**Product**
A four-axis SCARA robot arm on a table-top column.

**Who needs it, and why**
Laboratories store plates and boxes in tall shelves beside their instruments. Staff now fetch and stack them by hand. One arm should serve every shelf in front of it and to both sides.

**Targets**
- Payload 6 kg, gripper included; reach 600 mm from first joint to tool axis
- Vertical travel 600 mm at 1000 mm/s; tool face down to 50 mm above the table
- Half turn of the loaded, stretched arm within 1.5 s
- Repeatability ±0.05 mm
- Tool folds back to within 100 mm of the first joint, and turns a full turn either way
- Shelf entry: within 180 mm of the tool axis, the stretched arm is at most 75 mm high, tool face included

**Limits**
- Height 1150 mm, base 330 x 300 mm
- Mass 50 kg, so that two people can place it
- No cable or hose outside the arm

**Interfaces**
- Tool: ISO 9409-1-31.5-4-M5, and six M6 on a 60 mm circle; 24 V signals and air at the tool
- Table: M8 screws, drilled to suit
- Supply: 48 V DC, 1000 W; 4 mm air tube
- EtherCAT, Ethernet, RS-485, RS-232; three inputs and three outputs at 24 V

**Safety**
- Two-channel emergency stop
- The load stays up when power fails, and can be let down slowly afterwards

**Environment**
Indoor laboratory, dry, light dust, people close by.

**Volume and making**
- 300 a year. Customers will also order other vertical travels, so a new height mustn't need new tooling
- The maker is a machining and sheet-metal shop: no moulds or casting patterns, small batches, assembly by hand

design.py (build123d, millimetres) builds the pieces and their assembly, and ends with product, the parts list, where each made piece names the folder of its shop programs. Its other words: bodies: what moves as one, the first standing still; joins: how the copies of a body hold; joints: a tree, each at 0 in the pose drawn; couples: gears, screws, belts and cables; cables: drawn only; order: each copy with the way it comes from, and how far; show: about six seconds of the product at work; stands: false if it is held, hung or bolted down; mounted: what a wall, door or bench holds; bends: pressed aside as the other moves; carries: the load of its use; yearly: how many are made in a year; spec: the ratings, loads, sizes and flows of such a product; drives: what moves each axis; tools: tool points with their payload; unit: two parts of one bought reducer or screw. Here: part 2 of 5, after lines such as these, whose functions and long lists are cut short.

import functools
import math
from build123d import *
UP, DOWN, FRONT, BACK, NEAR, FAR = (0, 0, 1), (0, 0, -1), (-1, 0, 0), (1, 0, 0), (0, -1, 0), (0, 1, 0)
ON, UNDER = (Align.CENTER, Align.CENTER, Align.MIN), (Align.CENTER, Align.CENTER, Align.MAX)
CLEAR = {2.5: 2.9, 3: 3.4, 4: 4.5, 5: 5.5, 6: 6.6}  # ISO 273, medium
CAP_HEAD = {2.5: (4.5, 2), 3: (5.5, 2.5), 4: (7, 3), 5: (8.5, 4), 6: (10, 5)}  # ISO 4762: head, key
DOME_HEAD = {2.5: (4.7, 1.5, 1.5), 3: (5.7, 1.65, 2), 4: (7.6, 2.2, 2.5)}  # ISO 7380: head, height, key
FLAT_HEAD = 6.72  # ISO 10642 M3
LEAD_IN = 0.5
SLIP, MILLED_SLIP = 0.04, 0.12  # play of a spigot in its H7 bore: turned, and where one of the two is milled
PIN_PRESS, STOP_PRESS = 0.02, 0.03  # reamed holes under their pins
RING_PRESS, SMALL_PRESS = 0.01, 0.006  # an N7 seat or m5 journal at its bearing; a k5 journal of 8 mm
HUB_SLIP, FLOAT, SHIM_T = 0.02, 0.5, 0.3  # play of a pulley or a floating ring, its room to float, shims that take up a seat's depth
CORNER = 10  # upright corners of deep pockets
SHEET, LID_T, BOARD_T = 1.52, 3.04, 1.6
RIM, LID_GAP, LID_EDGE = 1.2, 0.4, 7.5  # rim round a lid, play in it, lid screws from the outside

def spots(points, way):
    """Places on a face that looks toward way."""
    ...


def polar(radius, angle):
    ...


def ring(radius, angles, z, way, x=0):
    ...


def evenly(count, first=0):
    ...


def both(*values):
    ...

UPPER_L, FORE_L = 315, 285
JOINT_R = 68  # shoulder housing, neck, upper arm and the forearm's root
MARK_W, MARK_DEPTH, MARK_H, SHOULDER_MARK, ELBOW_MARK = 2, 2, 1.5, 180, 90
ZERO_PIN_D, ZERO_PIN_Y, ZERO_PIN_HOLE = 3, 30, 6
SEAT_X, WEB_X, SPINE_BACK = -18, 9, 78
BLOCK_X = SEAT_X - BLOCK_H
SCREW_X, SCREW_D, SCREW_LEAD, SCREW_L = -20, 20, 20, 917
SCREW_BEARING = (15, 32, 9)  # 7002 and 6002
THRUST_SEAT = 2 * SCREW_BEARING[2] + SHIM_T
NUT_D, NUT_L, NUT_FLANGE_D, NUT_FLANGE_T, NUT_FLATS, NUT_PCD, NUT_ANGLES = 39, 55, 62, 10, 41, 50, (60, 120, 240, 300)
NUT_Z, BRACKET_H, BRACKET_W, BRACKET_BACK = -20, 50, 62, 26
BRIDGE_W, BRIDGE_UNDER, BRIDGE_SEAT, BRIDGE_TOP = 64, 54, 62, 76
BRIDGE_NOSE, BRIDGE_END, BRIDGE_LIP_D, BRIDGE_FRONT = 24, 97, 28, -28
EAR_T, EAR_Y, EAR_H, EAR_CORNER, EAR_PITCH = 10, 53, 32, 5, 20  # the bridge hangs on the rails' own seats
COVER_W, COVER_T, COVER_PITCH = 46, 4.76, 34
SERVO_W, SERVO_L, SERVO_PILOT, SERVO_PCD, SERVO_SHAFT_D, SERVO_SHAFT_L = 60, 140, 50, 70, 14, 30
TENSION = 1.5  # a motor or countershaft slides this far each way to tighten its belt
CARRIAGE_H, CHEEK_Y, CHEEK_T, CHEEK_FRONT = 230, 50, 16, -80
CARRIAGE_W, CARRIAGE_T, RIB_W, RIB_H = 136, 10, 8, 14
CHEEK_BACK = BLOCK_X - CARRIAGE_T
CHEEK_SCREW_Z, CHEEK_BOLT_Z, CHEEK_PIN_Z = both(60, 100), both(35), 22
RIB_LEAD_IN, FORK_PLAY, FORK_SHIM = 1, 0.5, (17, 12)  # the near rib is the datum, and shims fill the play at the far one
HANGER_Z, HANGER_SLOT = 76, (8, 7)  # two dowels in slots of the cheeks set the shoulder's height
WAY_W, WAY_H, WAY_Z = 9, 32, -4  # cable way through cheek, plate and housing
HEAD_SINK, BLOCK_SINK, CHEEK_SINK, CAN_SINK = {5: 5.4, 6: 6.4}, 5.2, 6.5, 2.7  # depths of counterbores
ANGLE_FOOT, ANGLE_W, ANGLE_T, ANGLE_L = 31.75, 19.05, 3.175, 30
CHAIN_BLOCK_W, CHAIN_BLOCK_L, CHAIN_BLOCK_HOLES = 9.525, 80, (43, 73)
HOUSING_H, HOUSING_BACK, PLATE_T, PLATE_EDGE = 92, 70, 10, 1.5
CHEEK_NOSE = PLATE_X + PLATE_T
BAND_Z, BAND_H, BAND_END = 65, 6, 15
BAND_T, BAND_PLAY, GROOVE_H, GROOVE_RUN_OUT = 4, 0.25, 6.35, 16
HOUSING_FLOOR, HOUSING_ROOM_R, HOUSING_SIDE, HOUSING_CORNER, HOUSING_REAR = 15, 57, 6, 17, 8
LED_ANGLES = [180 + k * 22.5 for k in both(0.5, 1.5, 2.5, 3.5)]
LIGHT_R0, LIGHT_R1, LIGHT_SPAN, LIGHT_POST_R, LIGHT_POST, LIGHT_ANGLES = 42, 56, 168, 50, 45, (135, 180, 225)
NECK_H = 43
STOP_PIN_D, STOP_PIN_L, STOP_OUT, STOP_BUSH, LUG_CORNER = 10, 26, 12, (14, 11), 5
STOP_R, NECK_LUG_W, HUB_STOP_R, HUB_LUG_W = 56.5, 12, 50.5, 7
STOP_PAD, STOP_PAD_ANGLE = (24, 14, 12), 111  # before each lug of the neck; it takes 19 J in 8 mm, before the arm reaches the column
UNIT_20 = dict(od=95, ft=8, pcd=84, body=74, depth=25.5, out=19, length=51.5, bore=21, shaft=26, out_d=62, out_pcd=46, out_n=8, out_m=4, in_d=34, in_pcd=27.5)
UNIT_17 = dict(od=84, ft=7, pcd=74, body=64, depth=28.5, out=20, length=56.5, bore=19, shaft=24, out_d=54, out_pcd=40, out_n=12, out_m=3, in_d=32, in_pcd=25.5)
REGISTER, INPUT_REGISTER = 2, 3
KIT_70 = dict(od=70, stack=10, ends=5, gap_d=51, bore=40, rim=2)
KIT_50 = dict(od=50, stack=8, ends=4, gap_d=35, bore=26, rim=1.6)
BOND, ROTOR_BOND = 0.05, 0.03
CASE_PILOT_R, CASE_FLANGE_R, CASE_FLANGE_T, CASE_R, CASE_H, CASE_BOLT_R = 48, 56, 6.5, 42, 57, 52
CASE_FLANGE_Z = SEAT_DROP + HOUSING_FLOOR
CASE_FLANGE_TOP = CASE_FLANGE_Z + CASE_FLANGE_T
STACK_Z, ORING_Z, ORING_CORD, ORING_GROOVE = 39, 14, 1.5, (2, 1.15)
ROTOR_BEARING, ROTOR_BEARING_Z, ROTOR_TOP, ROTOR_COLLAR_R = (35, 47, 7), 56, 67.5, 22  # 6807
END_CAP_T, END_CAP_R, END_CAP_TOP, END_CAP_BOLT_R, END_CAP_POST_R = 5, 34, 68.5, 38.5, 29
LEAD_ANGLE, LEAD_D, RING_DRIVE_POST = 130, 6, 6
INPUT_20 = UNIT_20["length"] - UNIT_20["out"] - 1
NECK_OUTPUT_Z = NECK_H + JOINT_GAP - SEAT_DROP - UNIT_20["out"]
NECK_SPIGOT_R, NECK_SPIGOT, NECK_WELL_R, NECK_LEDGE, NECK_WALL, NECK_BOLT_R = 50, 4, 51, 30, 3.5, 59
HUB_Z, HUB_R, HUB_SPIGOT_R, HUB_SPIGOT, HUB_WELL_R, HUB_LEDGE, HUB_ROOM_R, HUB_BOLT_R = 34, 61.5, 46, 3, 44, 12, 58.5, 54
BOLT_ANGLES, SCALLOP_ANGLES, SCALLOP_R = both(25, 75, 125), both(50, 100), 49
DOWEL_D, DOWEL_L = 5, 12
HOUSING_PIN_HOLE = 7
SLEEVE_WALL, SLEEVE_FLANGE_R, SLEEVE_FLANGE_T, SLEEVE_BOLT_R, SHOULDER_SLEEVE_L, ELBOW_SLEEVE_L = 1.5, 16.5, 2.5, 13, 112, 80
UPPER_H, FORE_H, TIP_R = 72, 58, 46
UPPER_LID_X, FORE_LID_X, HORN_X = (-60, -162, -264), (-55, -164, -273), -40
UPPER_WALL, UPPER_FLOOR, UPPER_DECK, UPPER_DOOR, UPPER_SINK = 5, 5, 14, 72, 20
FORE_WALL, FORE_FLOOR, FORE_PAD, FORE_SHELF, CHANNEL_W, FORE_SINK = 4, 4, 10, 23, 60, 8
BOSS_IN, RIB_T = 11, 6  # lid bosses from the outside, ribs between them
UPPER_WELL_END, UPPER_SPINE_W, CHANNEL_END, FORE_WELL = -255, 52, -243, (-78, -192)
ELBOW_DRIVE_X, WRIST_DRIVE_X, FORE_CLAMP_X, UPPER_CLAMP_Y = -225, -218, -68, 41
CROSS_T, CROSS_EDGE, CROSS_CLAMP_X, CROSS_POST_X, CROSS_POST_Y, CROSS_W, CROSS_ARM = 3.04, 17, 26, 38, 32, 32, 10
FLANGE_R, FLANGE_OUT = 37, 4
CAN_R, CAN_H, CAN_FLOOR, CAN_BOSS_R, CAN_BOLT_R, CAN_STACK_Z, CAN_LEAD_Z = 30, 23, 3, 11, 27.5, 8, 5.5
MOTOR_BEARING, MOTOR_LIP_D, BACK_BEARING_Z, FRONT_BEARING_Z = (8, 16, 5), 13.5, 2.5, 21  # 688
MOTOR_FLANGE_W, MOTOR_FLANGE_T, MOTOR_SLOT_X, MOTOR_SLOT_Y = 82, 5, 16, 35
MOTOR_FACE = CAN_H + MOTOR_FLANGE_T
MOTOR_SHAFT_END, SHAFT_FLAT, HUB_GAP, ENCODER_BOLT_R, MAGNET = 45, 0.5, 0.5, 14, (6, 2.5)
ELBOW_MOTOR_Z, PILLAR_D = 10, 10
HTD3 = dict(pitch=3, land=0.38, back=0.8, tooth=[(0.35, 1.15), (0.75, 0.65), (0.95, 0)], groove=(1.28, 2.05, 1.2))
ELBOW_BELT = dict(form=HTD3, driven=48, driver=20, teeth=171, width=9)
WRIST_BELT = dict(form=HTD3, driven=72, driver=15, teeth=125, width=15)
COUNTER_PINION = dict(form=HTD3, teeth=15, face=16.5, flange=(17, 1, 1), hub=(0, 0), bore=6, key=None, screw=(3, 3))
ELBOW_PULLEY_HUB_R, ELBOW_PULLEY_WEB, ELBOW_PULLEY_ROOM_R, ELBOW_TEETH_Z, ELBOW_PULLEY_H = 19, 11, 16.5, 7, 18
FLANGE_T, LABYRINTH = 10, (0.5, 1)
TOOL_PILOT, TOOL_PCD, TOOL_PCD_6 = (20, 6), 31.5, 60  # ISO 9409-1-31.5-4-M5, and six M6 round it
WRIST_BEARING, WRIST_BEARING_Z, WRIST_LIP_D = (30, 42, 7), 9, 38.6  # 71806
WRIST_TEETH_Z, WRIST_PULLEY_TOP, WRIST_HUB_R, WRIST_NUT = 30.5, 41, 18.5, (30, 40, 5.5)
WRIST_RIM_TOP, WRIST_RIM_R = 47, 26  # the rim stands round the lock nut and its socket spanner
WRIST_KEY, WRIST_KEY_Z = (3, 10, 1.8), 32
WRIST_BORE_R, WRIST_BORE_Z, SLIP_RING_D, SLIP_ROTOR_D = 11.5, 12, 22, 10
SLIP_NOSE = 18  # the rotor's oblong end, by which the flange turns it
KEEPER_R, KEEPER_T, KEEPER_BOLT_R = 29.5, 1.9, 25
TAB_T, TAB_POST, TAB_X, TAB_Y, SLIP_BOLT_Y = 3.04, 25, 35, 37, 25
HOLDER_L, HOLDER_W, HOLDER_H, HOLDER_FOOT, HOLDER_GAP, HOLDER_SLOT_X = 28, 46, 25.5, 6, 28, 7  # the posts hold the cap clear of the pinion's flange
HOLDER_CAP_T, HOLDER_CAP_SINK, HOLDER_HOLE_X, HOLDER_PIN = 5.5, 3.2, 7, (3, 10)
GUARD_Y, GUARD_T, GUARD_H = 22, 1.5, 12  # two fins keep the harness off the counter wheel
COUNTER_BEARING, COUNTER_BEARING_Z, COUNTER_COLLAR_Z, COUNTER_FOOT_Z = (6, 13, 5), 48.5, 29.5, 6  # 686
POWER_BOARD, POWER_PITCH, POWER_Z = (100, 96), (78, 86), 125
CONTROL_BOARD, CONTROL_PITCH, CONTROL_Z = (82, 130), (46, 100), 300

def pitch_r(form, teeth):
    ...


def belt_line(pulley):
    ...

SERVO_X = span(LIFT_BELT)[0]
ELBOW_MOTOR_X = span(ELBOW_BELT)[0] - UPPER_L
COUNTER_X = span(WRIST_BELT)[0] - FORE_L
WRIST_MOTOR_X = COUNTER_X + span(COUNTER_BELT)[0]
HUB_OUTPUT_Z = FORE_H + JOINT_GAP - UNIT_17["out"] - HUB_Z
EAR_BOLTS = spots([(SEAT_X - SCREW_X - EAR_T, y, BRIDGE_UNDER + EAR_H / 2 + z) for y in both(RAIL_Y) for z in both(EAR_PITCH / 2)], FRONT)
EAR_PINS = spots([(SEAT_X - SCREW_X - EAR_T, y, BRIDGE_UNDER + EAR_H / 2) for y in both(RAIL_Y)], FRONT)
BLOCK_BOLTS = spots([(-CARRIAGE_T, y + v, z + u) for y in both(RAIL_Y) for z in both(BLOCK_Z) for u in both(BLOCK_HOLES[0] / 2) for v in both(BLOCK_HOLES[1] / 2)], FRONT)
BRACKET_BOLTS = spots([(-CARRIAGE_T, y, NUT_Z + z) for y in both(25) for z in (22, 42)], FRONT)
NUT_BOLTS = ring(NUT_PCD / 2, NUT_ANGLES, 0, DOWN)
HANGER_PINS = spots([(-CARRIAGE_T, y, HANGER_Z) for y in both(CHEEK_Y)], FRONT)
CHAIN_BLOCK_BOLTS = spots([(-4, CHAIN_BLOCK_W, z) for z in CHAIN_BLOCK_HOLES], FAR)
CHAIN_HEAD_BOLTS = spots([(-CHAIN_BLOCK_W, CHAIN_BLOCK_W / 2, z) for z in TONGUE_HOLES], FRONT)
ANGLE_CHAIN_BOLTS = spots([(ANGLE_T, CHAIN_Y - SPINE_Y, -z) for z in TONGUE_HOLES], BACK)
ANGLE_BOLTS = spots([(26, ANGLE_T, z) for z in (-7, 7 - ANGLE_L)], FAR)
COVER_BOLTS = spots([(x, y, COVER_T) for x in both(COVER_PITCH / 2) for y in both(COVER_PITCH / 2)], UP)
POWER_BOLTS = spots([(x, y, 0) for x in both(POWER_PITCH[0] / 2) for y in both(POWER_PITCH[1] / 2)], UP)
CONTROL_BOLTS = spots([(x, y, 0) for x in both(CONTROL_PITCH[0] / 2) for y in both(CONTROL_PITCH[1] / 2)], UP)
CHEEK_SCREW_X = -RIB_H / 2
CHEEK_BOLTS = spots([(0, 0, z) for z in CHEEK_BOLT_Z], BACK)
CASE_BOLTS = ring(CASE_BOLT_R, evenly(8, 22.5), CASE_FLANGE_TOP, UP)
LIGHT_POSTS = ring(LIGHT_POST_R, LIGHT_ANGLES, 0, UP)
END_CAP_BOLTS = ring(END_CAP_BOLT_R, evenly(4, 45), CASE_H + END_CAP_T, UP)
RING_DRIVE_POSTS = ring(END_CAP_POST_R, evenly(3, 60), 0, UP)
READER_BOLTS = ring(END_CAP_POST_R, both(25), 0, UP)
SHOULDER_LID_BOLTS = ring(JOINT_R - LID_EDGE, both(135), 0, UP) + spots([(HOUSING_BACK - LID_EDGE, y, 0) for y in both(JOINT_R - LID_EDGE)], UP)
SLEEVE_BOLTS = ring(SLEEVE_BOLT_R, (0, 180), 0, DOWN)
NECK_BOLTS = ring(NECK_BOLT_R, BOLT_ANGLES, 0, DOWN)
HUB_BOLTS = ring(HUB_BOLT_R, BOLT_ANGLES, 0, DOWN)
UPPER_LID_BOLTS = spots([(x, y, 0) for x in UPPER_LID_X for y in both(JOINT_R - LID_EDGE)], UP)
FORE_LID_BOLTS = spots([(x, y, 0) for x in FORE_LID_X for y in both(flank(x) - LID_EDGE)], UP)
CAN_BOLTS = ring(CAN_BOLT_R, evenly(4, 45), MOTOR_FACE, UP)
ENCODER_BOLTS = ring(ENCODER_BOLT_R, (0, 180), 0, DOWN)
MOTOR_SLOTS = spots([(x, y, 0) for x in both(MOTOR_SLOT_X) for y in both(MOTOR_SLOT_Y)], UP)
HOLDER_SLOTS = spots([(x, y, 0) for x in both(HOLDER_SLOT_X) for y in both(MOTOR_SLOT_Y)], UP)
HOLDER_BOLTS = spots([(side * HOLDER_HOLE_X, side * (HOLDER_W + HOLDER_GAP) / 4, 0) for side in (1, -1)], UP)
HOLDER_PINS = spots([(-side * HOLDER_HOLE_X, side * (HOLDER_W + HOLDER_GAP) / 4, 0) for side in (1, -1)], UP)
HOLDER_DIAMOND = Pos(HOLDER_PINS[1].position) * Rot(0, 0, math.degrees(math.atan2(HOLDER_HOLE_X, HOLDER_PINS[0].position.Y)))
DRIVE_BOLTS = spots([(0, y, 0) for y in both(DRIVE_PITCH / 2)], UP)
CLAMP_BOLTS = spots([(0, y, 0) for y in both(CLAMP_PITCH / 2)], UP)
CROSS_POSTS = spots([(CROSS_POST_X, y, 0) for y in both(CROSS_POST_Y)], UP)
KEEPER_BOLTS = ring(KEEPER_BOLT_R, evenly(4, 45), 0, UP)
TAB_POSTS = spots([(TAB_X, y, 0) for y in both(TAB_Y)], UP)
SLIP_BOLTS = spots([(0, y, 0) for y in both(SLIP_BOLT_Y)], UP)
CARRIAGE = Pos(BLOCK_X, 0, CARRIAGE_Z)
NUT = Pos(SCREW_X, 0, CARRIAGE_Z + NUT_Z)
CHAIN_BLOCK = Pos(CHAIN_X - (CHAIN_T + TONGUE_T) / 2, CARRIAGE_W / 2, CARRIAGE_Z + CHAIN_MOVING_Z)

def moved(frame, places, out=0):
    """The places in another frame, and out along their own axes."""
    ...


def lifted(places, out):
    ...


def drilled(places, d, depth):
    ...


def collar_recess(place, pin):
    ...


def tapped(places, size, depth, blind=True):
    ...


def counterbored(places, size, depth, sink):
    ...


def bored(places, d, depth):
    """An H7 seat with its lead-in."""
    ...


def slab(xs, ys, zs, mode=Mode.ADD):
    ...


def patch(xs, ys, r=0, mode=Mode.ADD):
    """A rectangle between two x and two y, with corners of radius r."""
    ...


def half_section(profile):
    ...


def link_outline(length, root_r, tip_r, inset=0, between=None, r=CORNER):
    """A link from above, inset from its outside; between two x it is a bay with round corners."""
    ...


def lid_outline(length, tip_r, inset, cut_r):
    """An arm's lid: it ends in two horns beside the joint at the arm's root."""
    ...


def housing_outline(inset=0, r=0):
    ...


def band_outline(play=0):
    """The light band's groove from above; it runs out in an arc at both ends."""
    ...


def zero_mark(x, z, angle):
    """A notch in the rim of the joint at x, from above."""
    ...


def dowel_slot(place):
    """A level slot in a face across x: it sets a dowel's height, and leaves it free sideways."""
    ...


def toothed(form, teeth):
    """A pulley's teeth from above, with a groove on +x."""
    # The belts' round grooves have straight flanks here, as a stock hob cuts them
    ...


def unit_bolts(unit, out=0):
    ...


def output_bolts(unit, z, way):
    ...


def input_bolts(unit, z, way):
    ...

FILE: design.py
def make_drive_bridge():
    """Holds the ball screw's fixed bearings and the lift motor; their belt runs free beneath it."""
    seat = SEAT_X - SCREW_X
    with BuildPart() as bridge:
        with BuildSketch(Plane.XY.offset(BRIDGE_UNDER)) as outline:
            patch((BRIDGE_FRONT, BRIDGE_END), both(BRIDGE_W / 2))
            patch((seat - EAR_T, seat), both(EAR_Y))
            fillet([v for v in outline.vertices() if abs(v.X - seat + EAR_T) < 0.001 and abs(v.Y) < EAR_Y - 1], EAR_CORNER)
            with Locations(*[(seat + EAR_CORNER, y) for y in both(BRIDGE_W / 2)]):
                Circle(EAR_CORNER, mode=Mode.SUBTRACT)  # relief for the spine's edge
        extrude(amount=BRIDGE_TOP - BRIDGE_UNDER)
        for side in (1, -1):
            slab((seat - EAR_T, seat), (side * BRIDGE_W / 2, side * EAR_Y), (BRIDGE_TOP, BRIDGE_UNDER + EAR_H))
        slab((BRIDGE_NOSE, BRIDGE_END), both(BRIDGE_W / 2), (BRIDGE_SEAT, BRIDGE_TOP), Mode.SUBTRACT)
        with BuildSketch(Plane.XY.offset(BRIDGE_UNDER)):
            with Locations((SERVO_X, 0)):
                SlotCenterToCenter(2 * TENSION, SERVO_PILOT + 0.3)
                with PolarLocations(SERVO_PCD / 2, 4, 45, rotate=False):
                    SlotCenterToCenter(2 * TENSION, CLEAR[5])
        extrude(amount=BRIDGE_SEAT - BRIDGE_UNDER, mode=Mode.SUBTRACT)
        bored(spots([(0, 0, BRIDGE_TOP)], UP), SCREW_BEARING[1], THRUST_SEAT)
        drilled(spots([(0, 0, BRIDGE_TOP)], UP), BRIDGE_LIP_D, BRIDGE_TOP - BRIDGE_UNDER)
        tapped(moved(Pos(0, 0, BRIDGE_TOP - COVER_T), COVER_BOLTS), 4, 9)
        drilled(EAR_BOLTS, CLEAR[5], EAR_T)
        drilled(EAR_PINS, DOWEL_D - PIN_PRESS, EAR_T)
    return bridge.part


def make_bearing_cover():
    with BuildPart() as cover:
        with BuildSketch():
            RectangleRounded(COVER_W, COVER_W, 5)
            Circle(BRIDGE_LIP_D / 2, mode=Mode.SUBTRACT)
        extrude(amount=COVER_T)
        drilled(COVER_BOLTS, CLEAR[4], COVER_T)
    return cover.part


RIB_INNER = CHEEK_Y - CHEEK_T / 2 - RIB_W
RIB_FACES = {1: RIB_INNER + RIB_W - FORK_PLAY, -1: -RIB_INNER - RIB_W}


def make_carriage():
    with BuildPart() as carriage:
        slab((-CARRIAGE_T, 0), both(CARRIAGE_W / 2), both(CARRIAGE_H / 2))
        for side, face in RIB_FACES.items():
            slab((-CARRIAGE_T - RIB_H, -CARRIAGE_T), (face, side * RIB_INNER), both(CARRIAGE_H / 2))
        chamfer([edge for edge in carriage.edges().filter_by(Axis.Z).group_by(Axis.X)[0] if abs(edge.center().Y) > RIB_INNER + 1], RIB_LEAD_IN)
        with BuildSketch(Plane.YZ):  # notch for the cables
            patch((CHEEK_Y - WAY_W / 2, CARRIAGE_W), (WAY_Z - WAY_H / 2, WAY_Z + WAY_H / 2), 5)
        extrude(amount=-CARRIAGE_T, mode=Mode.SUBTRACT)
        counterbored(BLOCK_BOLTS, 5, CARRIAGE_T, BLOCK_SINK)
        drilled(BRACKET_BOLTS, CLEAR[5], CARRIAGE_T)
        drilled(HANGER_PINS, DOWEL_D - PIN_PRESS, CARRIAGE_T)
        tapped(moved(CARRIAGE.inverse() * CHAIN_BLOCK, CHAIN_BLOCK_BOLTS, -CHAIN_BLOCK_W), 3, 7.5)
        for side, face in RIB_FACES.items():
            tapped(spots([(CHEEK_SCREW_X - CARRIAGE_T, face, z) for z in CHEEK_SCREW_Z], (0, side, 0)), 5, RIB_W, blind=False)
    return carriage.part


def make_nut_bracket():
    with BuildPart() as bracket:
        with BuildSketch() as outline:
            patch((BLOCK_X - SCREW_X, BRACKET_BACK), both(BRACKET_W / 2))
            chamfer(outline.vertices().group_by(Axis.X)[-1], 6)
        extrude(amount=BRACKET_H)
        bored(spots([(0, 0, 0)], DOWN), NUT_D, BRACKET_H)
        tapped(NUT_BOLTS, 5, 12)
        tapped(moved(NUT.inverse() * CARRIAGE, BRACKET_BOLTS, -CARRIAGE_T), 5, 12)
    return bracket.part


def make_cheek():
    """Passes through a slot of the column; both cheeks are alike."""
    with BuildPart() as cheek:
        with BuildSketch(Plane.XZ) as outline:
            patch((CHEEK_FRONT - CHEEK_BACK, 0), both(CARRIAGE_H / 2))
            fillet(outline.vertices().group_by(Axis.X)[0], 4)
            patch((CHEEK_NOSE - CHEEK_BACK, 0), both(HOUSING_H / 2))
            fillet([v for v in outline.vertices() if abs(v.X - CHEEK_FRONT + CHEEK_BACK) < 0.001 and abs(v.Y) < HOUSING_H / 2 + 1], 5)
        extrude(amount=CHEEK_T / 2, both=True)
        with BuildSketch(Plane.YZ):
            with Locations((0, WAY_Z)):
                SlotOverall(WAY_H, WAY_W, rotation=90)
        extrude(amount=CHEEK_NOSE - CHEEK_BACK, mode=Mode.SUBTRACT)
        with BuildSketch(Plane.YZ):
            with Locations((0, HANGER_Z)):
                SlotOverall(HANGER_SLOT[0], DOWEL_D + SLIP)
        extrude(amount=-HANGER_SLOT[1], mode=Mode.SUBTRACT)
        counterbored(CHEEK_BOLTS, 6, CHEEK_BACK - CHEEK_NOSE, CHEEK_SINK)
        drilled(spots([(CHEEK_NOSE - CHEEK_BACK, 0, CHEEK_PIN_Z)], FRONT), DOWEL_D, 7)
        drilled(spots([(CHEEK_SCREW_X, CHEEK_T / 2, z) for z in CHEEK_SCREW_Z], FAR), CLEAR[5], CHEEK_T)
    return cheek.part


def make_chain_block():
    """Hangs from the carriage's edge, and holds the chain's end below the rail blocks."""
    with BuildPart() as block:
        slab((-CHAIN_BLOCK_W, 0), (0, CHAIN_BLOCK_W), (0, CHAIN_BLOCK_L))
        drilled(CHAIN_BLOCK_BOLTS + CHAIN_HEAD_BOLTS, CLEAR[3], CHAIN_BLOCK_W)
    return block.part


def make_chain_angle():
    with BuildPart() as angle:
        slab((0, ANGLE_FOOT), (0, ANGLE_T), (-ANGLE_L, 0))
        slab((0, ANGLE_T), (0, ANGLE_W), (-ANGLE_L, 0))
        drilled(ANGLE_BOLTS, CLEAR[4], ANGLE_T)
        drilled(ANGLE_CHAIN_BOLTS, CLEAR[3], ANGLE_T)
    return angle.part


# ================================================================ shoulder
def make_shoulder_plate():
    with BuildPart() as plate:
        slab((0, PLATE_T), both(JOINT_R), both(HOUSING_H / 2))
        chamfer(plate.edges().filter_by(Axis.Z), PLATE_EDGE)
        with BuildSketch(Plane.YZ):
            with Locations((CHEEK_Y, WAY_Z)):
                SlotOverall(WAY_H, WAY_W, rotation=90)
        extrude(amount=PLATE_T, mode=Mode.SUBTRACT)
        drilled(spots([(PLATE_T, y, z) for y in both(CHEEK_Y) for z in CHEEK_BOLT_Z], BACK), CLEAR[6], PLATE_T)
        drilled(spots([(PLATE_T, y, CHEEK_PIN_Z) for y in both(CHEEK_Y)], BACK), DOWEL_D - PIN_PRESS, PLATE_T)
    return plate.part


LIGHT_HOLES = [spots([(*polar(JOINT_R - BAND_T + 0.2, a), BAND_Z + BAND_H / 2)], (*polar(1, a), 0))[0] for a in LED_ANGLES]
LIGHT_HOLE_D, LIGHT_HOLE_L = 4.5, 9
HOUSING_DOWEL_HOLE, HOUSING_DOWEL_SLOT = spots([(HOUSING_BACK, y, HOUSING_H / 2 + CHEEK_PIN_Z) for y in both(CHEEK_Y)], BACK)


def make_shoulder_housing():
    middle = HOUSING_H / 2
    with BuildPart() as housing:
        extrude(housing_outline(), amount=HOUSING_H)
        with BuildSketch(Plane.XY.offset(HOUSING_FLOOR)):
            Circle(HOUSING_ROOM_R)
            patch((5, HOUSING_BACK - HOUSING_CORNER), both(JOINT_R - HOUSING_SIDE), CORNER)
            patch((5, HOUSING_BACK - HOUSING_REAR), both(38), CORNER)
        extrude(amount=HOUSING_H, mode=Mode.SUBTRACT)
        extrude(Pos(0, 0, HOUSING_H - LID_T) * housing_outline(RIM, 3.5), amount=LID_T, mode=Mode.SUBTRACT)
        extrude(Pos(0, 0, BAND_Z) * band_outline(), amount=GROOVE_H, dir=UP, mode=Mode.SUBTRACT)
        drilled(LIGHT_HOLES, LIGHT_HOLE_D, LIGHT_HOLE_L)
        extrude(zero_mark(0, 0, SHOULDER_MARK), amount=MARK_H, mode=Mode.SUBTRACT)
        with BuildSketch(Plane.YZ.offset(HOUSING_BACK)):
            with Locations((CHEEK_Y, middle + WAY_Z)):
                SlotOverall(WAY_H, WAY_W, rotation=90)
        extrude(amount=-HOUSING_CORNER - 2, mode=Mode.SUBTRACT)
        bored(spots([(0, 0, HOUSING_FLOOR)], UP), 2 * CASE_PILOT_R, HOUSING_FLOOR)
        tapped(moved(Pos(0, 0, HOUSING_FLOOR - CASE_FLANGE_TOP), CASE_BOLTS), 4, HOUSING_FLOOR, blind=False)
        drilled(spots([(STOP_R, 0, 0)], DOWN), STOP_PIN_D - STOP_PRESS, HOUSING_FLOOR)
        tapped(spots([(HOUSING_BACK, y, middle + z) for y in both(CHEEK_Y) for z in CHEEK_BOLT_Z], BACK), 6, 13)
        drilled([HOUSING_DOWEL_HOLE], DOWEL_D, HOUSING_PIN_HOLE)
        extrude(dowel_slot(HOUSING_DOWEL_SLOT), amount=-HOUSING_PIN_HOLE, mode=Mode.SUBTRACT)
        tapped(moved(Pos(0, 0, HOUSING_H - LID_T), SHOULDER_LID_BOLTS), 3, 6.5)
    return housing.part


def lid(outline, bolts):
    with BuildPart() as plate:
        extrude(outline, amount=-LID_T, dir=UP)
        with Locations(*bolts):
            CounterSinkHole(CLEAR[3] / 2, FLAT_HEAD / 2, LID_T, 90)
    return plate.part


def make_shoulder_lid():
    return lid(housing_outline(RIM + LID_GAP, 3.5 - LID_GAP), SHOULDER_LID_BOLTS)


def make_light_band():
    with BuildPart() as band:
        with BuildSketch():
            add(band_outline(BAND_PLAY))
            patch((BAND_END - 1.5, JOINT_R), both(2 * JOINT_R), mode=Mode.SUBTRACT)
        extrude(amount=BAND_H)
    return band.part


CASE_BORE = KIT_70["od"] / 2 + BOND / 2
CASE_PROFILE = [
    (UNIT_20["body"] / 2, 0, LEAD_IN), (CASE_PILOT_R - MILLED_SLIP / 2, 0, LEAD_IN), (CASE_PILOT_R - MILLED_SLIP / 2, CASE_FLANGE_Z), (CASE_FLANGE_R, CASE_FLANGE_Z, LEAD_IN),
    (CASE_FLANGE_R, CASE_FLANGE_TOP, LEAD_IN), (CASE_R, CASE_FLANGE_TOP), (CASE_R, CASE_H, LEAD_IN), (CASE_BORE, CASE_H, LEAD_IN), (CASE_BORE, STACK_Z),
    (KIT_70["od"] / 2 - 1, STACK_Z), (KIT_70["od"] / 2 - 1, UNIT_20["depth"] + 1), (UNIT_20["body"] / 2, UNIT_20["depth"] + 1)]


def make_motor_case():
    """Carries the shoulder's reducer below and its stator above."""
    with BuildPart() as case:
        revolve(half_section(CASE_PROFILE), Axis.Z)
        drilled(spots([(0, 0, ORING_Z + ORING_GROOVE[0] / 2)], UP), UNIT_20["body"] + 2 * ORING_GROOVE[1], ORING_GROOVE[0])
        tapped(unit_bolts(UNIT_20), 3, 9.5)
        drilled(CASE_BOLTS, CLEAR[4], CASE_FLANGE_T)
        tapped(lifted(LIGHT_POSTS + CROSS_POSTS, CASE_FLANGE_TOP), 3, CASE_FLANGE_T, blind=False)
        tapped(lifted(END_CAP_BOLTS, -END_CAP_T), 3, 8.5)
    return case.part


ROTOR_SEAT_R, ROTOR_JOURNAL_R = (KIT_70["bore"] - ROTOR_BOND) / 2, (ROTOR_BEARING[0] + RING_PRESS) / 2
ROTOR_PROFILE = [
    (UNIT_20["in_d"] / 2, INPUT_20 - INPUT_REGISTER, LEAD_IN), (ROTOR_COLLAR_R, INPUT_20 - INPUT_REGISTER, LEAD_IN), (ROTOR_COLLAR_R, STACK_Z - 2), (ROTOR_SEAT_R, STACK_Z - 2),
    (ROTOR_SEAT_R, ROTOR_BEARING_Z, LEAD_IN), (ROTOR_JOURNAL_R, ROTOR_BEARING_Z), (ROTOR_JOURNAL_R, ROTOR_TOP, LEAD_IN), (UNIT_20["bore"] / 2, ROTOR_TOP, 0.3),
    (UNIT_20["bore"] / 2, INPUT_20), (UNIT_20["in_d"] / 2, INPUT_20)]


def make_rotor_shaft():
    with BuildPart() as shaft:
        revolve(half_section(ROTOR_PROFILE), Axis.Z)
        drilled(input_bolts(UNIT_20, ROTOR_TOP, UP), CLEAR[3], ROTOR_TOP - INPUT_20)
    return shaft.part


# The reducer's own bearings locate the rotor shaft, so this one floats
END_CAP_SEAT_R, END_CAP_SEAT_Z = (ROTOR_BEARING[1] + HUB_SLIP) / 2, ROTOR_BEARING_Z + ROTOR_BEARING[2] + FLOAT
END_CAP_PROFILE = [
    (END_CAP_SEAT_R, CASE_H - 2, LEAD_IN), (CASE_BORE - SLIP / 2, CASE_H - 2, LEAD_IN), (CASE_BORE - SLIP / 2, CASE_H), (CASE_R, CASE_H, LEAD_IN), (CASE_R, CASE_H + END_CAP_T, LEAD_IN),
    (END_CAP_R, CASE_H + END_CAP_T), (END_CAP_R, END_CAP_TOP, LEAD_IN), (ROTOR_BEARING[1] / 2 - 1, END_CAP_TOP, LEAD_IN),
    (ROTOR_BEARING[1] / 2 - 1, END_CAP_SEAT_Z), (END_CAP_SEAT_R, END_CAP_SEAT_Z)]


def make_end_cap():
    with BuildPart() as cap:
        revolve(half_section(END_CAP_PROFILE), Axis.Z)
        drilled(END_CAP_BOLTS, CLEAR[3], END_CAP_T)
        tapped(lifted(RING_DRIVE_POSTS, END_CAP_TOP), 3, 7.5)
        tapped(lifted(READER_BOLTS, END_CAP_TOP), 2.5, 6)
        drilled(ring(END_CAP_POST_R, [LEAD_ANGLE], END_CAP_TOP, UP), LEAD_D, END_CAP_TOP - CASE_H + 2)
    return cap.part


def web_profile(unit, output_z, under):
    """The middle of a hub: register for the reducer's output, room for its shaft's end, seat of the cable sleeve."""
    return [(unit["out_d"] / 2, output_z + REGISTER, LEAD_IN), (unit["out_d"] / 2, output_z), (unit["shaft"] / 2 + 1, output_z), (unit["shaft"] / 2 + 1, output_z - 1.5),
            (unit["bore"] / 2 - 1, output_z - 1.5), (unit["bore"] / 2 - 1, under, LEAD_IN)]


def stop_room(well_r, room_r, lug_w, lugs):
    """The room in which a stop pin swings, from above, with the lugs that it meets: each an angle, and how far it stands aside from there."""
    with BuildSketch() as room:
        Circle(room_r)
        with Locations(*[Rot(0, 0, angle) * Pos(well_r - 8, aside) for angle, aside in lugs]):
            Rectangle(room_r, lug_w, align=(Align.MIN, Align.CENTER), mode=Mode.SUBTRACT)
        fillet([v for v in room.vertices() if abs(v.Y) > 1 and math.hypot(v.X, v.Y) > room_r - 0.01], LUG_CORNER)
    return room.sketch


NECK_PROFILE = [
    (NECK_SPIGOT_R - MILLED_SLIP / 2, -NECK_SPIGOT, LEAD_IN), (NECK_SPIGOT_R - MILLED_SLIP / 2, 0), (JOINT_R, 0), (JOINT_R, NECK_H, LEAD_IN),
    (NECK_WELL_R, NECK_H), (NECK_WELL_R, NECK_OUTPUT_Z + REGISTER), *web_profile(UNIT_20, NECK_OUTPUT_Z, -NECK_SPIGOT)]
NECK_LUGS = [(side * STOP_PAD_ANGLE, side * (STOP_PAD[0] + NECK_LUG_W) / 2) for side in (1, -1)]


def make_neck():
    with BuildPart() as neck:
        revolve(half_section(NECK_PROFILE), Axis.Z)
        extrude(Pos(0, 0, NECK_LEDGE) * stop_room(NECK_WELL_R, JOINT_R - NECK_WALL, NECK_LUG_W, NECK_LUGS), amount=NECK_H, dir=UP, mode=Mode.SUBTRACT)
        extrude(zero_mark(0, NECK_H, SHOULDER_MARK), amount=-MARK_H, mode=Mode.SUBTRACT)
        drilled(output_bolts(UNIT_20, -NECK_SPIGOT, DOWN), CLEAR[4], NECK_SPIGOT + NECK_OUTPUT_Z)
        tapped(NECK_BOLTS, 6, 15)
        tapped(lifted(SLEEVE_BOLTS, NECK_SPIGOT), 2.5, 5)
        drilled(spots([(NECK_BOLT_R, 0, 0)], DOWN), DOWEL_D - PIN_PRESS, DOWEL_L / 2 + 1)
    return neck.part

def sleeve_profile(unit, length):
    """A fixed liner for the reducer's spinning bore, with a round mouth at each end."""
    outer = unit["bore"] / 2 - 1.05
    inner = unit["bore"] / 2 - 1 - SLEEVE_WALL
    return [(inner, -SLEEVE_FLANGE_T, 1), (SLEEVE_FLANGE_R, -SLEEVE_FLANGE_T, 0.3), (SLEEVE_FLANGE_R, 0), (outer, 0), (outer, length, 0.3), (inner, length, 0.7)]


def sleeve(unit, length):
    with BuildPart() as tube:
        revolve(half_section(sleeve_profile(unit, length)), Axis.Z)
        drilled(lifted(SLEEVE_BOLTS, SLEEVE_FLANGE_T), CLEAR[2.5], SLEEVE_FLANGE_T)
    return tube.part


def make_shoulder_sleeve():
    return sleeve(UNIT_20, SHOULDER_SLEEVE_L)


def make_elbow_sleeve():
    return sleeve(UNIT_17, ELBOW_SLEEVE_L)


def make_cable_bridge():
    """Stands on two posts beside a joint's bore; shoulder and elbow have the same."""
    with BuildPart() as bridge:
        with BuildSketch():
            patch((CROSS_EDGE, CROSS_POST_X + CROSS_ARM / 2), both(CROSS_W / 2), 3)
            with Locations((CROSS_POST_X, 0)):
                SlotCenterToCenter(2 * CROSS_POST_Y, CROSS_ARM, rotation=90)
        extrude(amount=CROSS_T)
        drilled(lifted(CROSS_POSTS, CROSS_T), CLEAR[3], CROSS_T)
        tapped(moved(Pos(CROSS_CLAMP_X, 0, CROSS_T), CLAMP_BOLTS), 3, CROSS_T, blind=False)
    return bridge.part


# ================================================================ arms
def bays(length, tip_r, wall, lid_x):
    """An arm's room from above: bays between the lid's bosses, and the way between them."""
    ends = [*lid_x, -2 * length]
    with BuildSketch() as room:
        for near, far in zip(ends, ends[1:]):
            add(link_outline(length, JOINT_R, tip_r, wall, (near - RIB_T / 2, far + RIB_T / 2)))
        add(link_outline(length, JOINT_R, tip_r, BOSS_IN, (lid_x[0] - 2 * CORNER, -2 * length)))
    return room.sketch


def root_room(pilot_r, wall_r):
    """Under a neck or hub: a pilot bore, scalloped between the bolt bosses."""
    with BuildSketch() as room:
        Circle(pilot_r)
        with Locations(*[polar(SCALLOP_R, a) for a in SCALLOP_ANGLES]):
            Circle(wall_r - SCALLOP_R)
    return room.sketch


def make_upper_arm():
    inner, first, second = JOINT_R - UPPER_WALL, *UPPER_LID_X[:2]
    pillars = moved(Pos(ELBOW_MOTOR_X, 0, ELBOW_MOTOR_Z + CAN_H), MOTOR_SLOTS)
    with BuildPart() as arm:
        extrude(link_outline(UPPER_L, JOINT_R, JOINT_R), amount=UPPER_H, dir=UP)
        extrude(Pos(0, 0, UPPER_DECK) * bays(UPPER_L, JOINT_R, UPPER_WALL, UPPER_LID_X), amount=UPPER_H, dir=UP, mode=Mode.SUBTRACT)
        with BuildSketch(Plane.XY.offset(UPPER_FLOOR)):  # wells between the floor's ribs
            add(root_room(NECK_SPIGOT_R, inner))
            patch((0, first - 2 * CORNER), both(UPPER_DOOR / 2))
            patch((first - RIB_T / 2, second + RIB_T / 2), both(inner), CORNER)
            for side in (1, -1):
                patch((second - RIB_T / 2, UPPER_WELL_END), (side * UPPER_SPINE_W / 2, side * inner), CORNER)
        extrude(amount=UPPER_H, mode=Mode.SUBTRACT)
        extrude(Pos(0, 0, UPPER_H - LID_T) * lid_outline(UPPER_L, JOINT_R, RIM, JOINT_R), amount=LID_T, dir=UP, mode=Mode.SUBTRACT)
        with Locations(*pillars):
            Cylinder(PILLAR_D / 2, ELBOW_MOTOR_Z + CAN_H - UPPER_FLOOR, align=UNDER)
        tapped(pillars, 4, 9)
        counterbored(NECK_BOLTS, 6, UPPER_H, UPPER_SINK)
        drilled(spots([(NECK_BOLT_R, 0, UPPER_H)], UP), DOWEL_D, DOWEL_L / 2 + 1)
        bored(spots([(-UPPER_L, 0, 0)], DOWN), UNIT_17["body"], UPPER_DECK)
        tapped(moved(Pos(-UPPER_L, 0, 0), unit_bolts(UNIT_17)), 3, 10.5)
        drilled(spots([(HUB_STOP_R - UPPER_L, 0, 0)], DOWN), STOP_PIN_D - STOP_PRESS, UPPER_DECK)
        tapped(moved(Pos(ELBOW_DRIVE_X, 0, UPPER_DECK), DRIVE_BOLTS) + moved(Pos(second, UPPER_CLAMP_Y, UPPER_DECK), CLAMP_BOLTS), 3, 6.5)
        tapped(lifted(UPPER_LID_BOLTS, UPPER_H - LID_T) + moved(Pos(-UPPER_L, 0, UPPER_DECK), CROSS_POSTS), 3, 6.5)
        extrude(zero_mark(-UPPER_L, 0, ELBOW_MARK), amount=MARK_H, mode=Mode.SUBTRACT)
    return arm.part


def make_upper_arm_lid():
    return lid(lid_outline(UPPER_L, JOINT_R, RIM + LID_GAP, JOINT_R + LID_GAP), UPPER_LID_BOLTS)


ELBOW_PULLEY_PROFILE = [
    (UNIT_17["in_d"] / 2, 0, LEAD_IN), (ELBOW_PULLEY_HUB_R, 0, LEAD_IN), (ELBOW_PULLEY_HUB_R, ELBOW_TEETH_Z), (pitch_r(HTD3, ELBOW_BELT["driven"]) - HTD3["land"], ELBOW_TEETH_Z),
    (pitch_r(HTD3, ELBOW_BELT["driven"]) - HTD3["land"], ELBOW_PULLEY_H), (ELBOW_PULLEY_ROOM_R, ELBOW_PULLEY_H, 1), (ELBOW_PULLEY_ROOM_R, ELBOW_PULLEY_WEB),
    (UNIT_17["bore"] / 2, ELBOW_PULLEY_WEB, LEAD_IN), (UNIT_17["bore"] / 2, INPUT_REGISTER), (UNIT_17["in_d"] / 2, INPUT_REGISTER)]


def make_elbow_pulley():
    with BuildPart() as pulley:
        revolve(half_section(ELBOW_PULLEY_PROFILE), Axis.Z)
        extrude(toothed(HTD3, ELBOW_BELT["driven"]), amount=ELBOW_PULLEY_H, mode=Mode.INTERSECT)
        drilled(input_bolts(UNIT_17, ELBOW_PULLEY_WEB, UP), CLEAR[3], ELBOW_PULLEY_WEB - INPUT_REGISTER)
    return pulley.part


HUB_TOP, HUB_FLANGE_R = FORE_H - HUB_Z, JOINT_R - RIM - LID_GAP
HUB_PROFILE = [
    (HUB_SPIGOT_R - MILLED_SLIP / 2, -HUB_SPIGOT, LEAD_IN), (HUB_SPIGOT_R - MILLED_SLIP / 2, 0), (HUB_R, 0, LEAD_IN), (HUB_R, HUB_TOP - 2.8), (HUB_FLANGE_R, HUB_TOP - 2.8), (HUB_FLANGE_R, HUB_TOP, 0.3),
    (HUB_WELL_R, HUB_TOP), (HUB_WELL_R, HUB_OUTPUT_Z + REGISTER), *web_profile(UNIT_17, HUB_OUTPUT_Z, -HUB_SPIGOT)]


def make_elbow_hub():
    with BuildPart() as hub:
        revolve(half_section(HUB_PROFILE), Axis.Z)
        extrude(Pos(0, 0, HUB_LEDGE) * stop_room(HUB_WELL_R, HUB_ROOM_R, HUB_LUG_W, [(180, 0)]), amount=HUB_TOP, dir=UP, mode=Mode.SUBTRACT)
        drilled(output_bolts(UNIT_17, -HUB_SPIGOT, DOWN), CLEAR[3], HUB_SPIGOT + HUB_OUTPUT_Z)
        tapped(HUB_BOLTS, 5, HUB_LEDGE, blind=False)
        tapped(lifted(SLEEVE_BOLTS, HUB_SPIGOT), 2.5, 4.3)
        drilled(spots([(HUB_BOLT_R, 0, 0)], DOWN), DOWEL_D - PIN_PRESS, DOWEL_L / 2 + 1)
    return hub.part


def make_forearm():
    wrist, shelf = Pos(-FORE_L, 0, 0), Pos(0, 0, FORE_SHELF)
    with BuildPart() as arm:
        extrude(link_outline(FORE_L, JOINT_R, TIP_R), amount=FORE_H, dir=UP)
        drilled(spots([(0, 0, FORE_H)], UP), 2 * HUB_R + 1, FORE_H - HUB_Z)
        extrude(shelf * bays(FORE_L, TIP_R, FORE_WALL, FORE_LID_X), amount=FORE_H, dir=UP, mode=Mode.SUBTRACT)
        with BuildSketch(Plane.XY.offset(FORE_PAD)):  # cable channel
            patch((0, CHANNEL_END), both(CHANNEL_W / 2), CORNER)
        extrude(amount=FORE_H, mode=Mode.SUBTRACT)
        with BuildSketch(Plane.XY.offset(FORE_FLOOR)):  # wells under the hub and the first belt
            add(root_room(HUB_SPIGOT_R, HUB_R))
            patch(FORE_WELL, both(CHANNEL_W / 2), CORNER)
        extrude(amount=FORE_H, mode=Mode.SUBTRACT)
        with BuildSketch(Plane.XY.offset(FORE_H - LID_T)):
            add(lid_outline(FORE_L, TIP_R, RIM, HUB_R - 2))
            Circle(JOINT_R - RIM)
        extrude(amount=LID_T, mode=Mode.SUBTRACT)
        counterbored(HUB_BOLTS, 5, HUB_Z, FORE_SINK)
        drilled(spots([(HUB_BOLT_R, 0, HUB_Z)], UP), DOWEL_D, DOWEL_L / 2 + 1)
        bored(moved(wrist, [shelf]), WRIST_BEARING[1], FORE_SHELF - WRIST_BEARING_Z + SHIM_T)
        drilled(moved(wrist, [shelf]), WRIST_LIP_D, FORE_SHELF)
        drilled(spots([(-FORE_L, 0, 0)], DOWN), 2 * (FLANGE_R + LABYRINTH[0]), FLANGE_T - FLANGE_OUT + LABYRINTH[1])
        tapped(moved(shelf * Pos(WRIST_MOTOR_X, 0, 0), MOTOR_SLOTS) + moved(shelf * Pos(COUNTER_X, 0, 0), HOLDER_SLOTS), 4, 9)
        tapped(moved(shelf * wrist, KEEPER_BOLTS + TAB_POSTS), 3, 8)
        tapped(moved(Pos(WRIST_DRIVE_X, 0, FORE_PAD), DRIVE_BOLTS) + moved(Pos(FORE_CLAMP_X, 0, FORE_PAD), CLAMP_BOLTS) + lifted(FORE_LID_BOLTS, FORE_H - LID_T), 3, 6.5)
        extrude(zero_mark(0, FORE_H, ELBOW_MARK), amount=-MARK_H, mode=Mode.SUBTRACT)
        drilled(spots([(-FORE_L, ZERO_PIN_Y, FLANGE_T - FLANGE_OUT + LABYRINTH[1])], DOWN), ZERO_PIN_D, ZERO_PIN_HOLE)
    return arm.part


def make_forearm_lid():
    return lid(lid_outline(FORE_L, TIP_R, RIM + LID_GAP, HUB_FLANGE_R + LID_GAP), FORE_LID_BOLTS)


CAN_BORE, CAN_BOSS_TOP = KIT_50["od"] / 2 + BOND / 2, BACK_BEARING_Z + MOTOR_BEARING[2]
MOTOR_SEAT_D = MOTOR_BEARING[1] + ROTOR_BOND  # the outer rings slide in and are bonded, so nothing is pressed through the balls
CAN_SEAT_R = MOTOR_SEAT_D / 2  # the back bearing finds its own depth
CAN_PROFILE = [
    (MOTOR_LIP_D / 2, 0), (CAN_R, 0, LEAD_IN), (CAN_R, CAN_H, 0.3), (CAN_BORE, CAN_H, 0.3), (CAN_BORE, CAN_STACK_Z), (KIT_50["od"] / 2 - 1, CAN_STACK_Z),
    (KIT_50["od"] / 2 - 1, CAN_BOSS_TOP), (CAN_SEAT_R, CAN_BOSS_TOP, 0.3), (CAN_SEAT_R, BACK_BEARING_Z - FLOAT), (MOTOR_LIP_D / 2, BACK_BEARING_Z - FLOAT)]
CAN_LEAD = spots([(0, -CAN_R, CAN_LEAD_Z)], NEAR)
CAN_LEAD_D, CAN_LEAD_L = 4, 7


def make_motor_can():
    with BuildPart() as can:
        revolve(half_section(CAN_PROFILE), Axis.Z)
        with BuildSketch(Plane.XY.offset(CAN_FLOOR)):  # room for the end windings
            Circle(KIT_50["od"] / 2 - 1)
            Circle(CAN_BOSS_R, mode=Mode.SUBTRACT)
        extrude(amount=CAN_BOSS_TOP - CAN_FLOOR, mode=Mode.SUBTRACT)
        tapped(lifted(CAN_BOLTS, -MOTOR_FLANGE_T), 2.5, 7)
        tapped(ENCODER_BOLTS, 2.5, CAN_FLOOR, blind=False)
        drilled(CAN_LEAD, CAN_LEAD_D, CAN_LEAD_L)
    return can.part


def make_motor_flange():
    with BuildPart() as flange:
        with BuildSketch(Plane.XY.offset(CAN_H)):
            RectangleRounded(2 * CAN_R, MOTOR_FLANGE_W, 6)
            with GridLocations(2 * MOTOR_SLOT_X, 2 * MOTOR_SLOT_Y, 2, 2):
                SlotCenterToCenter(2 * TENSION, CLEAR[4], mode=Mode.SUBTRACT)
        extrude(amount=MOTOR_FLANGE_T)
        with Locations((0, 0, FRONT_BEARING_Z)):
            Cylinder(CAN_BORE - MILLED_SLIP / 2, CAN_H - FRONT_BEARING_Z, align=ON)
        bored(spots([(0, 0, FRONT_BEARING_Z)], DOWN), MOTOR_SEAT_D, MOTOR_BEARING[2])
        drilled(spots([(0, 0, FRONT_BEARING_Z)], DOWN), MOTOR_LIP_D, MOTOR_FACE - FRONT_BEARING_Z)
        counterbored(CAN_BOLTS, 2.5, MOTOR_FLANGE_T, CAN_SINK)
    return flange.part


SHAFT_R, MAGNET_SEAT_R, MAGNET_TOP = MOTOR_BEARING[0] / 2, KIT_50["bore"] / 2 - ROTOR_BOND / 2, CAN_STACK_Z + KIT_50["stack"] + 2
JOURNAL_R, HUB_SEAT_R = SHAFT_R + SMALL_PRESS / 2, SHAFT_R - HUB_SLIP / 2
MOTOR_SHAFT_PROFILE = [
    (0, BACK_BEARING_Z + MAGNET[1]), (MAGNET[0] / 2 + 0.05, BACK_BEARING_Z + MAGNET[1]), (MAGNET[0] / 2 + 0.05, BACK_BEARING_Z), (JOURNAL_R, BACK_BEARING_Z, 0.3), (JOURNAL_R, CAN_BOSS_TOP),
    (SHAFT_R + 1, CAN_BOSS_TOP), (SHAFT_R + 1, CAN_BOSS_TOP + 1), (MAGNET_SEAT_R, CAN_BOSS_TOP + 1, LEAD_IN), (MAGNET_SEAT_R, MAGNET_TOP), (MAGNET_SEAT_R + 1.5, MAGNET_TOP),
    (MAGNET_SEAT_R + 1.5, MAGNET_TOP + 1.5), (SHAFT_R + 1, MAGNET_TOP + 1.5), (SHAFT_R + 1, FRONT_BEARING_Z), (JOURNAL_R, FRONT_BEARING_Z), (JOURNAL_R, FRONT_BEARING_Z + MOTOR_BEARING[2]),
    (HUB_SEAT_R, MOTOR_FACE), (HUB_SEAT_R, MOTOR_SHAFT_END, LEAD_IN), (0, MOTOR_SHAFT_END)]
MOTOR_FLAT = (MOTOR_FACE + 1, MOTOR_FACE + 9)


def make_motor_shaft():
    with BuildPart() as shaft:
        revolve(half_section(MOTOR_SHAFT_PROFILE), Axis.Z)
        slab((SHAFT_R - SHAFT_FLAT, SHAFT_R), both(SHAFT_R), MOTOR_FLAT, Mode.SUBTRACT)
    return shaft.part


def make_countershaft_holder():
    """Carries the countershaft's lower bearing, and slides to tighten the wrist belt."""
    with BuildPart() as holder:
        with BuildSketch():
            RectangleRounded(HOLDER_L, MOTOR_FLANGE_W, 3)
            with GridLocations(2 * HOLDER_SLOT_X, 2 * MOTOR_SLOT_Y, 2, 2):
                SlotCenterToCenter(2 * TENSION, CLEAR[4], mode=Mode.SUBTRACT)
        extrude(amount=HOLDER_FOOT)
        for side in (1, -1):
            slab(both(HOLDER_L / 2), (side * HOLDER_GAP / 2, side * HOLDER_W / 2), (0, HOLDER_H))
            slab(both(HOLDER_L / 2), (side * GUARD_Y, side * (GUARD_Y + GUARD_T)), (-GUARD_H, 0))
        bored(spots([(0, 0, 0)], DOWN), MOTOR_SEAT_D, MOTOR_BEARING[2])
        drilled(spots([(0, 0, 0)], DOWN), MOTOR_LIP_D, HOLDER_FOOT)
        tapped(lifted(HOLDER_BOLTS, HOLDER_H), 3, 6.5)
        drilled(lifted(HOLDER_PINS, HOLDER_H), HOLDER_PIN[0] - PIN_PRESS, HOLDER_PIN[1] / 2 + 1)
        collar_recess(Pos(0, 0, HOLDER_H) * HOLDER_DIAMOND, HOLDER_PIN)
    return holder.part


COUNTER_SEAT_D = COUNTER_BEARING[1] + HUB_SLIP


def make_countershaft_cap():
    """Steadies the countershaft above its pinion; it lifts off to free the wrist belt."""
    with BuildPart() as cap:
        with BuildSketch():
            RectangleRounded(HOLDER_L, HOLDER_W, 2)
        extrude(amount=HOLDER_CAP_T)
        bored(spots([(0, 0, 0)], DOWN), COUNTER_SEAT_D, HOLDER_CAP_T)
        counterbored(lifted(HOLDER_BOLTS, HOLDER_CAP_T), 3, HOLDER_CAP_T, HOLDER_CAP_SINK)
        drilled(lifted(HOLDER_PINS, HOLDER_CAP_T), HOLDER_PIN[0], HOLDER_CAP_T)
    return cap.part


COUNTER_TOP, COUNTER_R = COUNTER_BEARING_Z + COUNTER_BEARING[2], COUNTER_BEARING[0] / 2
WRIST_BELT_Z = COUNTER_COLLAR_Z + belt_line(COUNTER_PINION)
COUNTERSHAFT_PROFILE = [
    (0, COUNTER_FOOT_Z), (HUB_SEAT_R, COUNTER_FOOT_Z, LEAD_IN), (HUB_SEAT_R, FORE_SHELF - 1), (JOURNAL_R, FORE_SHELF), (JOURNAL_R, FORE_SHELF + MOTOR_BEARING[2]),
    (SHAFT_R + 1, FORE_SHELF + MOTOR_BEARING[2]), (SHAFT_R + 1, COUNTER_COLLAR_Z), (COUNTER_R - HUB_SLIP / 2, COUNTER_COLLAR_Z), (COUNTER_R - HUB_SLIP / 2, COUNTER_TOP, LEAD_IN), (0, COUNTER_TOP)]
COUNTER_FLATS = [(SHAFT_R, (FORE_SHELF - 9, FORE_SHELF - 1)), (COUNTER_R, [WRIST_BELT_Z + z for z in both(3.5)])]


def make_countershaft():
    with BuildPart() as shaft:
        revolve(half_section(COUNTERSHAFT_PROFILE), Axis.Z)
        for r, zs in COUNTER_FLATS:
            slab((r - SHAFT_FLAT, r), both(r), zs, Mode.SUBTRACT)
    return shaft.part


WRIST_R, WRIST_TOP, FLANGE_TOP = WRIST_BEARING[0] / 2, WRIST_PULLEY_TOP + WRIST_NUT[2], FLANGE_T - FLANGE_OUT
TOOL_FLANGE_PROFILE = [
    (TOOL_PILOT[0] / 2, -FLANGE_OUT, LEAD_IN), (FLANGE_R, -FLANGE_OUT, 1), (FLANGE_R, FLANGE_TOP, LEAD_IN), (WRIST_R + 2, FLANGE_TOP), (WRIST_R + 2, WRIST_BEARING_Z),
    (WRIST_R + RING_PRESS / 2, WRIST_BEARING_Z), (WRIST_R + RING_PRESS / 2, FORE_SHELF - 1), (WRIST_R, FORE_SHELF),
    (WRIST_R, WRIST_TOP, 0.7), (WRIST_BORE_R, WRIST_TOP, LEAD_IN), (WRIST_BORE_R, WRIST_BORE_Z), (SLIP_ROTOR_D / 2, WRIST_BORE_Z, LEAD_IN),
    (SLIP_ROTOR_D / 2, TOOL_PILOT[1] - FLANGE_OUT), (TOOL_PILOT[0] / 2, TOOL_PILOT[1] - FLANGE_OUT)]
THREAD_RELIEF = (2, 0.7)


def make_tool_flange():
    width, length, depth = WRIST_KEY
    with BuildPart() as flange:
        revolve(half_section(TOOL_FLANGE_PROFILE), Axis.Z)
        with BuildSketch(Plane.XY.offset(WRIST_PULLEY_TOP - THREAD_RELIEF[0])):  # relief of the lock nut's thread, M30 x 1
            Circle(WRIST_R + 1)
            Circle(WRIST_R - THREAD_RELIEF[1], mode=Mode.SUBTRACT)
        extrude(amount=THREAD_RELIEF[0], mode=Mode.SUBTRACT)
        extrude(key_seat(WRIST_R - depth, WRIST_KEY_Z, width, length), amount=width, mode=Mode.SUBTRACT)
        tapped(ring(TOOL_PCD / 2, evenly(4, 45), -FLANGE_OUT, DOWN), 5, 6.6)
        tapped(ring(TOOL_PCD_6 / 2, evenly(6), -FLANGE_OUT, DOWN), 6, FLANGE_T, blind=False)
        drilled(ring(TOOL_PCD / 2, [0], -FLANGE_OUT, DOWN), DOWEL_D, 6)
        drilled(spots([(0, ZERO_PIN_Y, -FLANGE_OUT)], DOWN), ZERO_PIN_D, FLANGE_T)
        with BuildSketch():
            SlotOverall(SLIP_NOSE, SLIP_ROTOR_D)
        extrude(amount=WRIST_BORE_Z, mode=Mode.SUBTRACT)
    return flange.part


def key_seat(x, z, width, length):
    """The outline of a parallel key to DIN 6885 A, on the +x side of a shaft."""
    with BuildSketch(Plane.YZ.offset(x)) as seat:
        with Locations((0, z)):
            SlotOverall(length, width, rotation=90)
    return seat.sketch


WRIST_PULLEY_PROFILE = [
    (WRIST_R + HUB_SLIP / 2, FORE_SHELF, LEAD_IN), (WRIST_HUB_R, FORE_SHELF, 0.3), (WRIST_HUB_R, WRIST_TEETH_Z), (pitch_r(HTD3, WRIST_BELT["driven"]) - HTD3["land"], WRIST_TEETH_Z),
    (pitch_r(HTD3, WRIST_BELT["driven"]) - HTD3["land"], WRIST_RIM_TOP), (WRIST_RIM_R, WRIST_RIM_TOP, LEAD_IN), (WRIST_RIM_R, WRIST_PULLEY_TOP), (WRIST_R + HUB_SLIP / 2, WRIST_PULLEY_TOP, LEAD_IN)]
WRIST_KEYWAY = WRIST_R + 1.4


def make_wrist_pulley():
    with BuildPart() as pulley:
        revolve(half_section(WRIST_PULLEY_PROFILE), Axis.Z)
        extrude(toothed(HTD3, WRIST_BELT["driven"]), amount=WRIST_RIM_TOP, mode=Mode.INTERSECT)
        slab((0, WRIST_KEYWAY), both(WRIST_KEY[0] / 2), (0, WRIST_PULLEY_TOP), Mode.SUBTRACT)
    return pulley.part


def make_bearing_keeper():
    with BuildPart() as keeper:
        with BuildSketch():
            Circle(KEEPER_R)
            Circle(WRIST_LIP_D / 2, mode=Mode.SUBTRACT)
        extrude(amount=KEEPER_T)
        drilled(lifted(KEEPER_BOLTS, KEEPER_T), CLEAR[3], KEEPER_T)
    return keeper.part


def make_slip_ring_tab():
    """Keeps the slip ring's body from turning."""
    with BuildPart() as tab:
        with BuildSketch():
            Circle(SLIP_RING_D / 2 + 6)
            SlotCenterToCenter(2 * SLIP_BOLT_Y, 11, rotation=90)
            for side in (1, -1):
                SlotCenterPoint((TAB_X / 2, side * (TAB_Y + SLIP_BOLT_Y) / 2), (TAB_X, side * TAB_Y), 10)
            Circle(SLIP_RING_D / 2 + 0.3, mode=Mode.SUBTRACT)
        extrude(amount=TAB_T)
        drilled(lifted(TAB_POSTS, TAB_T), CLEAR[3], TAB_T)
        tapped(lifted(SLIP_BOLTS, TAB_T), 3, TAB_T, blind=False)
    return tab.part


# ================================================================ circuit boards, bare
BOARD_HOLE, BOARD_R = 3.2, 2


def board(size, bolts):
    with BuildPart() as laminate:
        with BuildSketch():
            RectangleRounded(*size, BOARD_R)
        extrude(amount=BOARD_T)
        drilled(lifted(bolts, BOARD_T), BOARD_HOLE, BOARD_T)
    return laminate.part


def make_power_board():
    return board(POWER_BOARD, POWER_BOLTS)


def make_controller_board():
    return board(CONTROL_BOARD, CONTROL_BOLTS)


def sector(r0, r1, middle, angle):
    a, b = middle - angle / 2, middle + angle / 2
    with BuildSketch() as outline:
        with BuildLine():
            ThreePointArc(polar(r1, a), polar(r1, middle), polar(r1, b))
            Line(polar(r1, b), polar(r0, b))
            ThreePointArc(polar(r0, b), polar(r0, middle), polar(r0, a))
            Line(polar(r0, a), polar(r1, a))
        make_face()
    return outline.sketch


def make_light_board():
    with BuildPart() as laminate:
        extrude(sector(LIGHT_R0, LIGHT_R1, 180, LIGHT_SPAN), amount=BOARD_T, dir=UP)
        drilled(lifted(LIGHT_POSTS, BOARD_T), BOARD_HOLE, BOARD_T)
    return laminate.part


# ================================================================ bought parts
def hex_socket(key, z, depth):
    with BuildSketch(Plane.XY.offset(z - depth)) as hexagon:
        RegularPolygon(key / 2, 6, major_radius=False)
    return hexagon.sketch


@functools.cache
def make_cap_screw(size, length):
    head, key = CAP_HEAD[size]
    with BuildPart() as screw:
        revolve(half_section([(0, -length), (size / 2, -length, 0.12 * size), (size / 2, 0), (head / 2, 0), (head / 2, size, 0.1 * size), (0, size)]), Axis.Z)
        extrude(hex_socket(key, size, 0.55 * size), amount=size, mode=Mode.SUBTRACT)
    return screw.part


@functools.cache
def make_dome_screw(size, length):
    head, height, key = DOME_HEAD[size]
    with BuildPart() as screw:
        with BuildSketch(Plane.XZ):
            with BuildLine():
                Polyline((0.7 * key, height), (0, height), (0, -length), (0.38 * size, -length), (size / 2, 0.12 * size - length), (size / 2, 0), (head / 2, 0), (head / 2, 0.15 * height))
                RadiusArc((head / 2, 0.15 * height), (0.7 * key, height), -0.6 * head)
            make_face()
        revolve(axis=Axis.Z)
        extrude(hex_socket(key, height, 0.65 * height), amount=height, mode=Mode.SUBTRACT)
    return screw.part


@functools.cache
def make_flat_screw(length):
    with BuildPart() as screw:
        revolve(half_section([(0, -length), (1.5, -length, 0.3), (1.5, 1.5 - FLAT_HEAD / 2), (FLAT_HEAD / 2, 0), (0, 0)]), Axis.Z)
        extrude(hex_socket(2, 0, 1.2), amount=2, mode=Mode.SUBTRACT)
    return screw.part
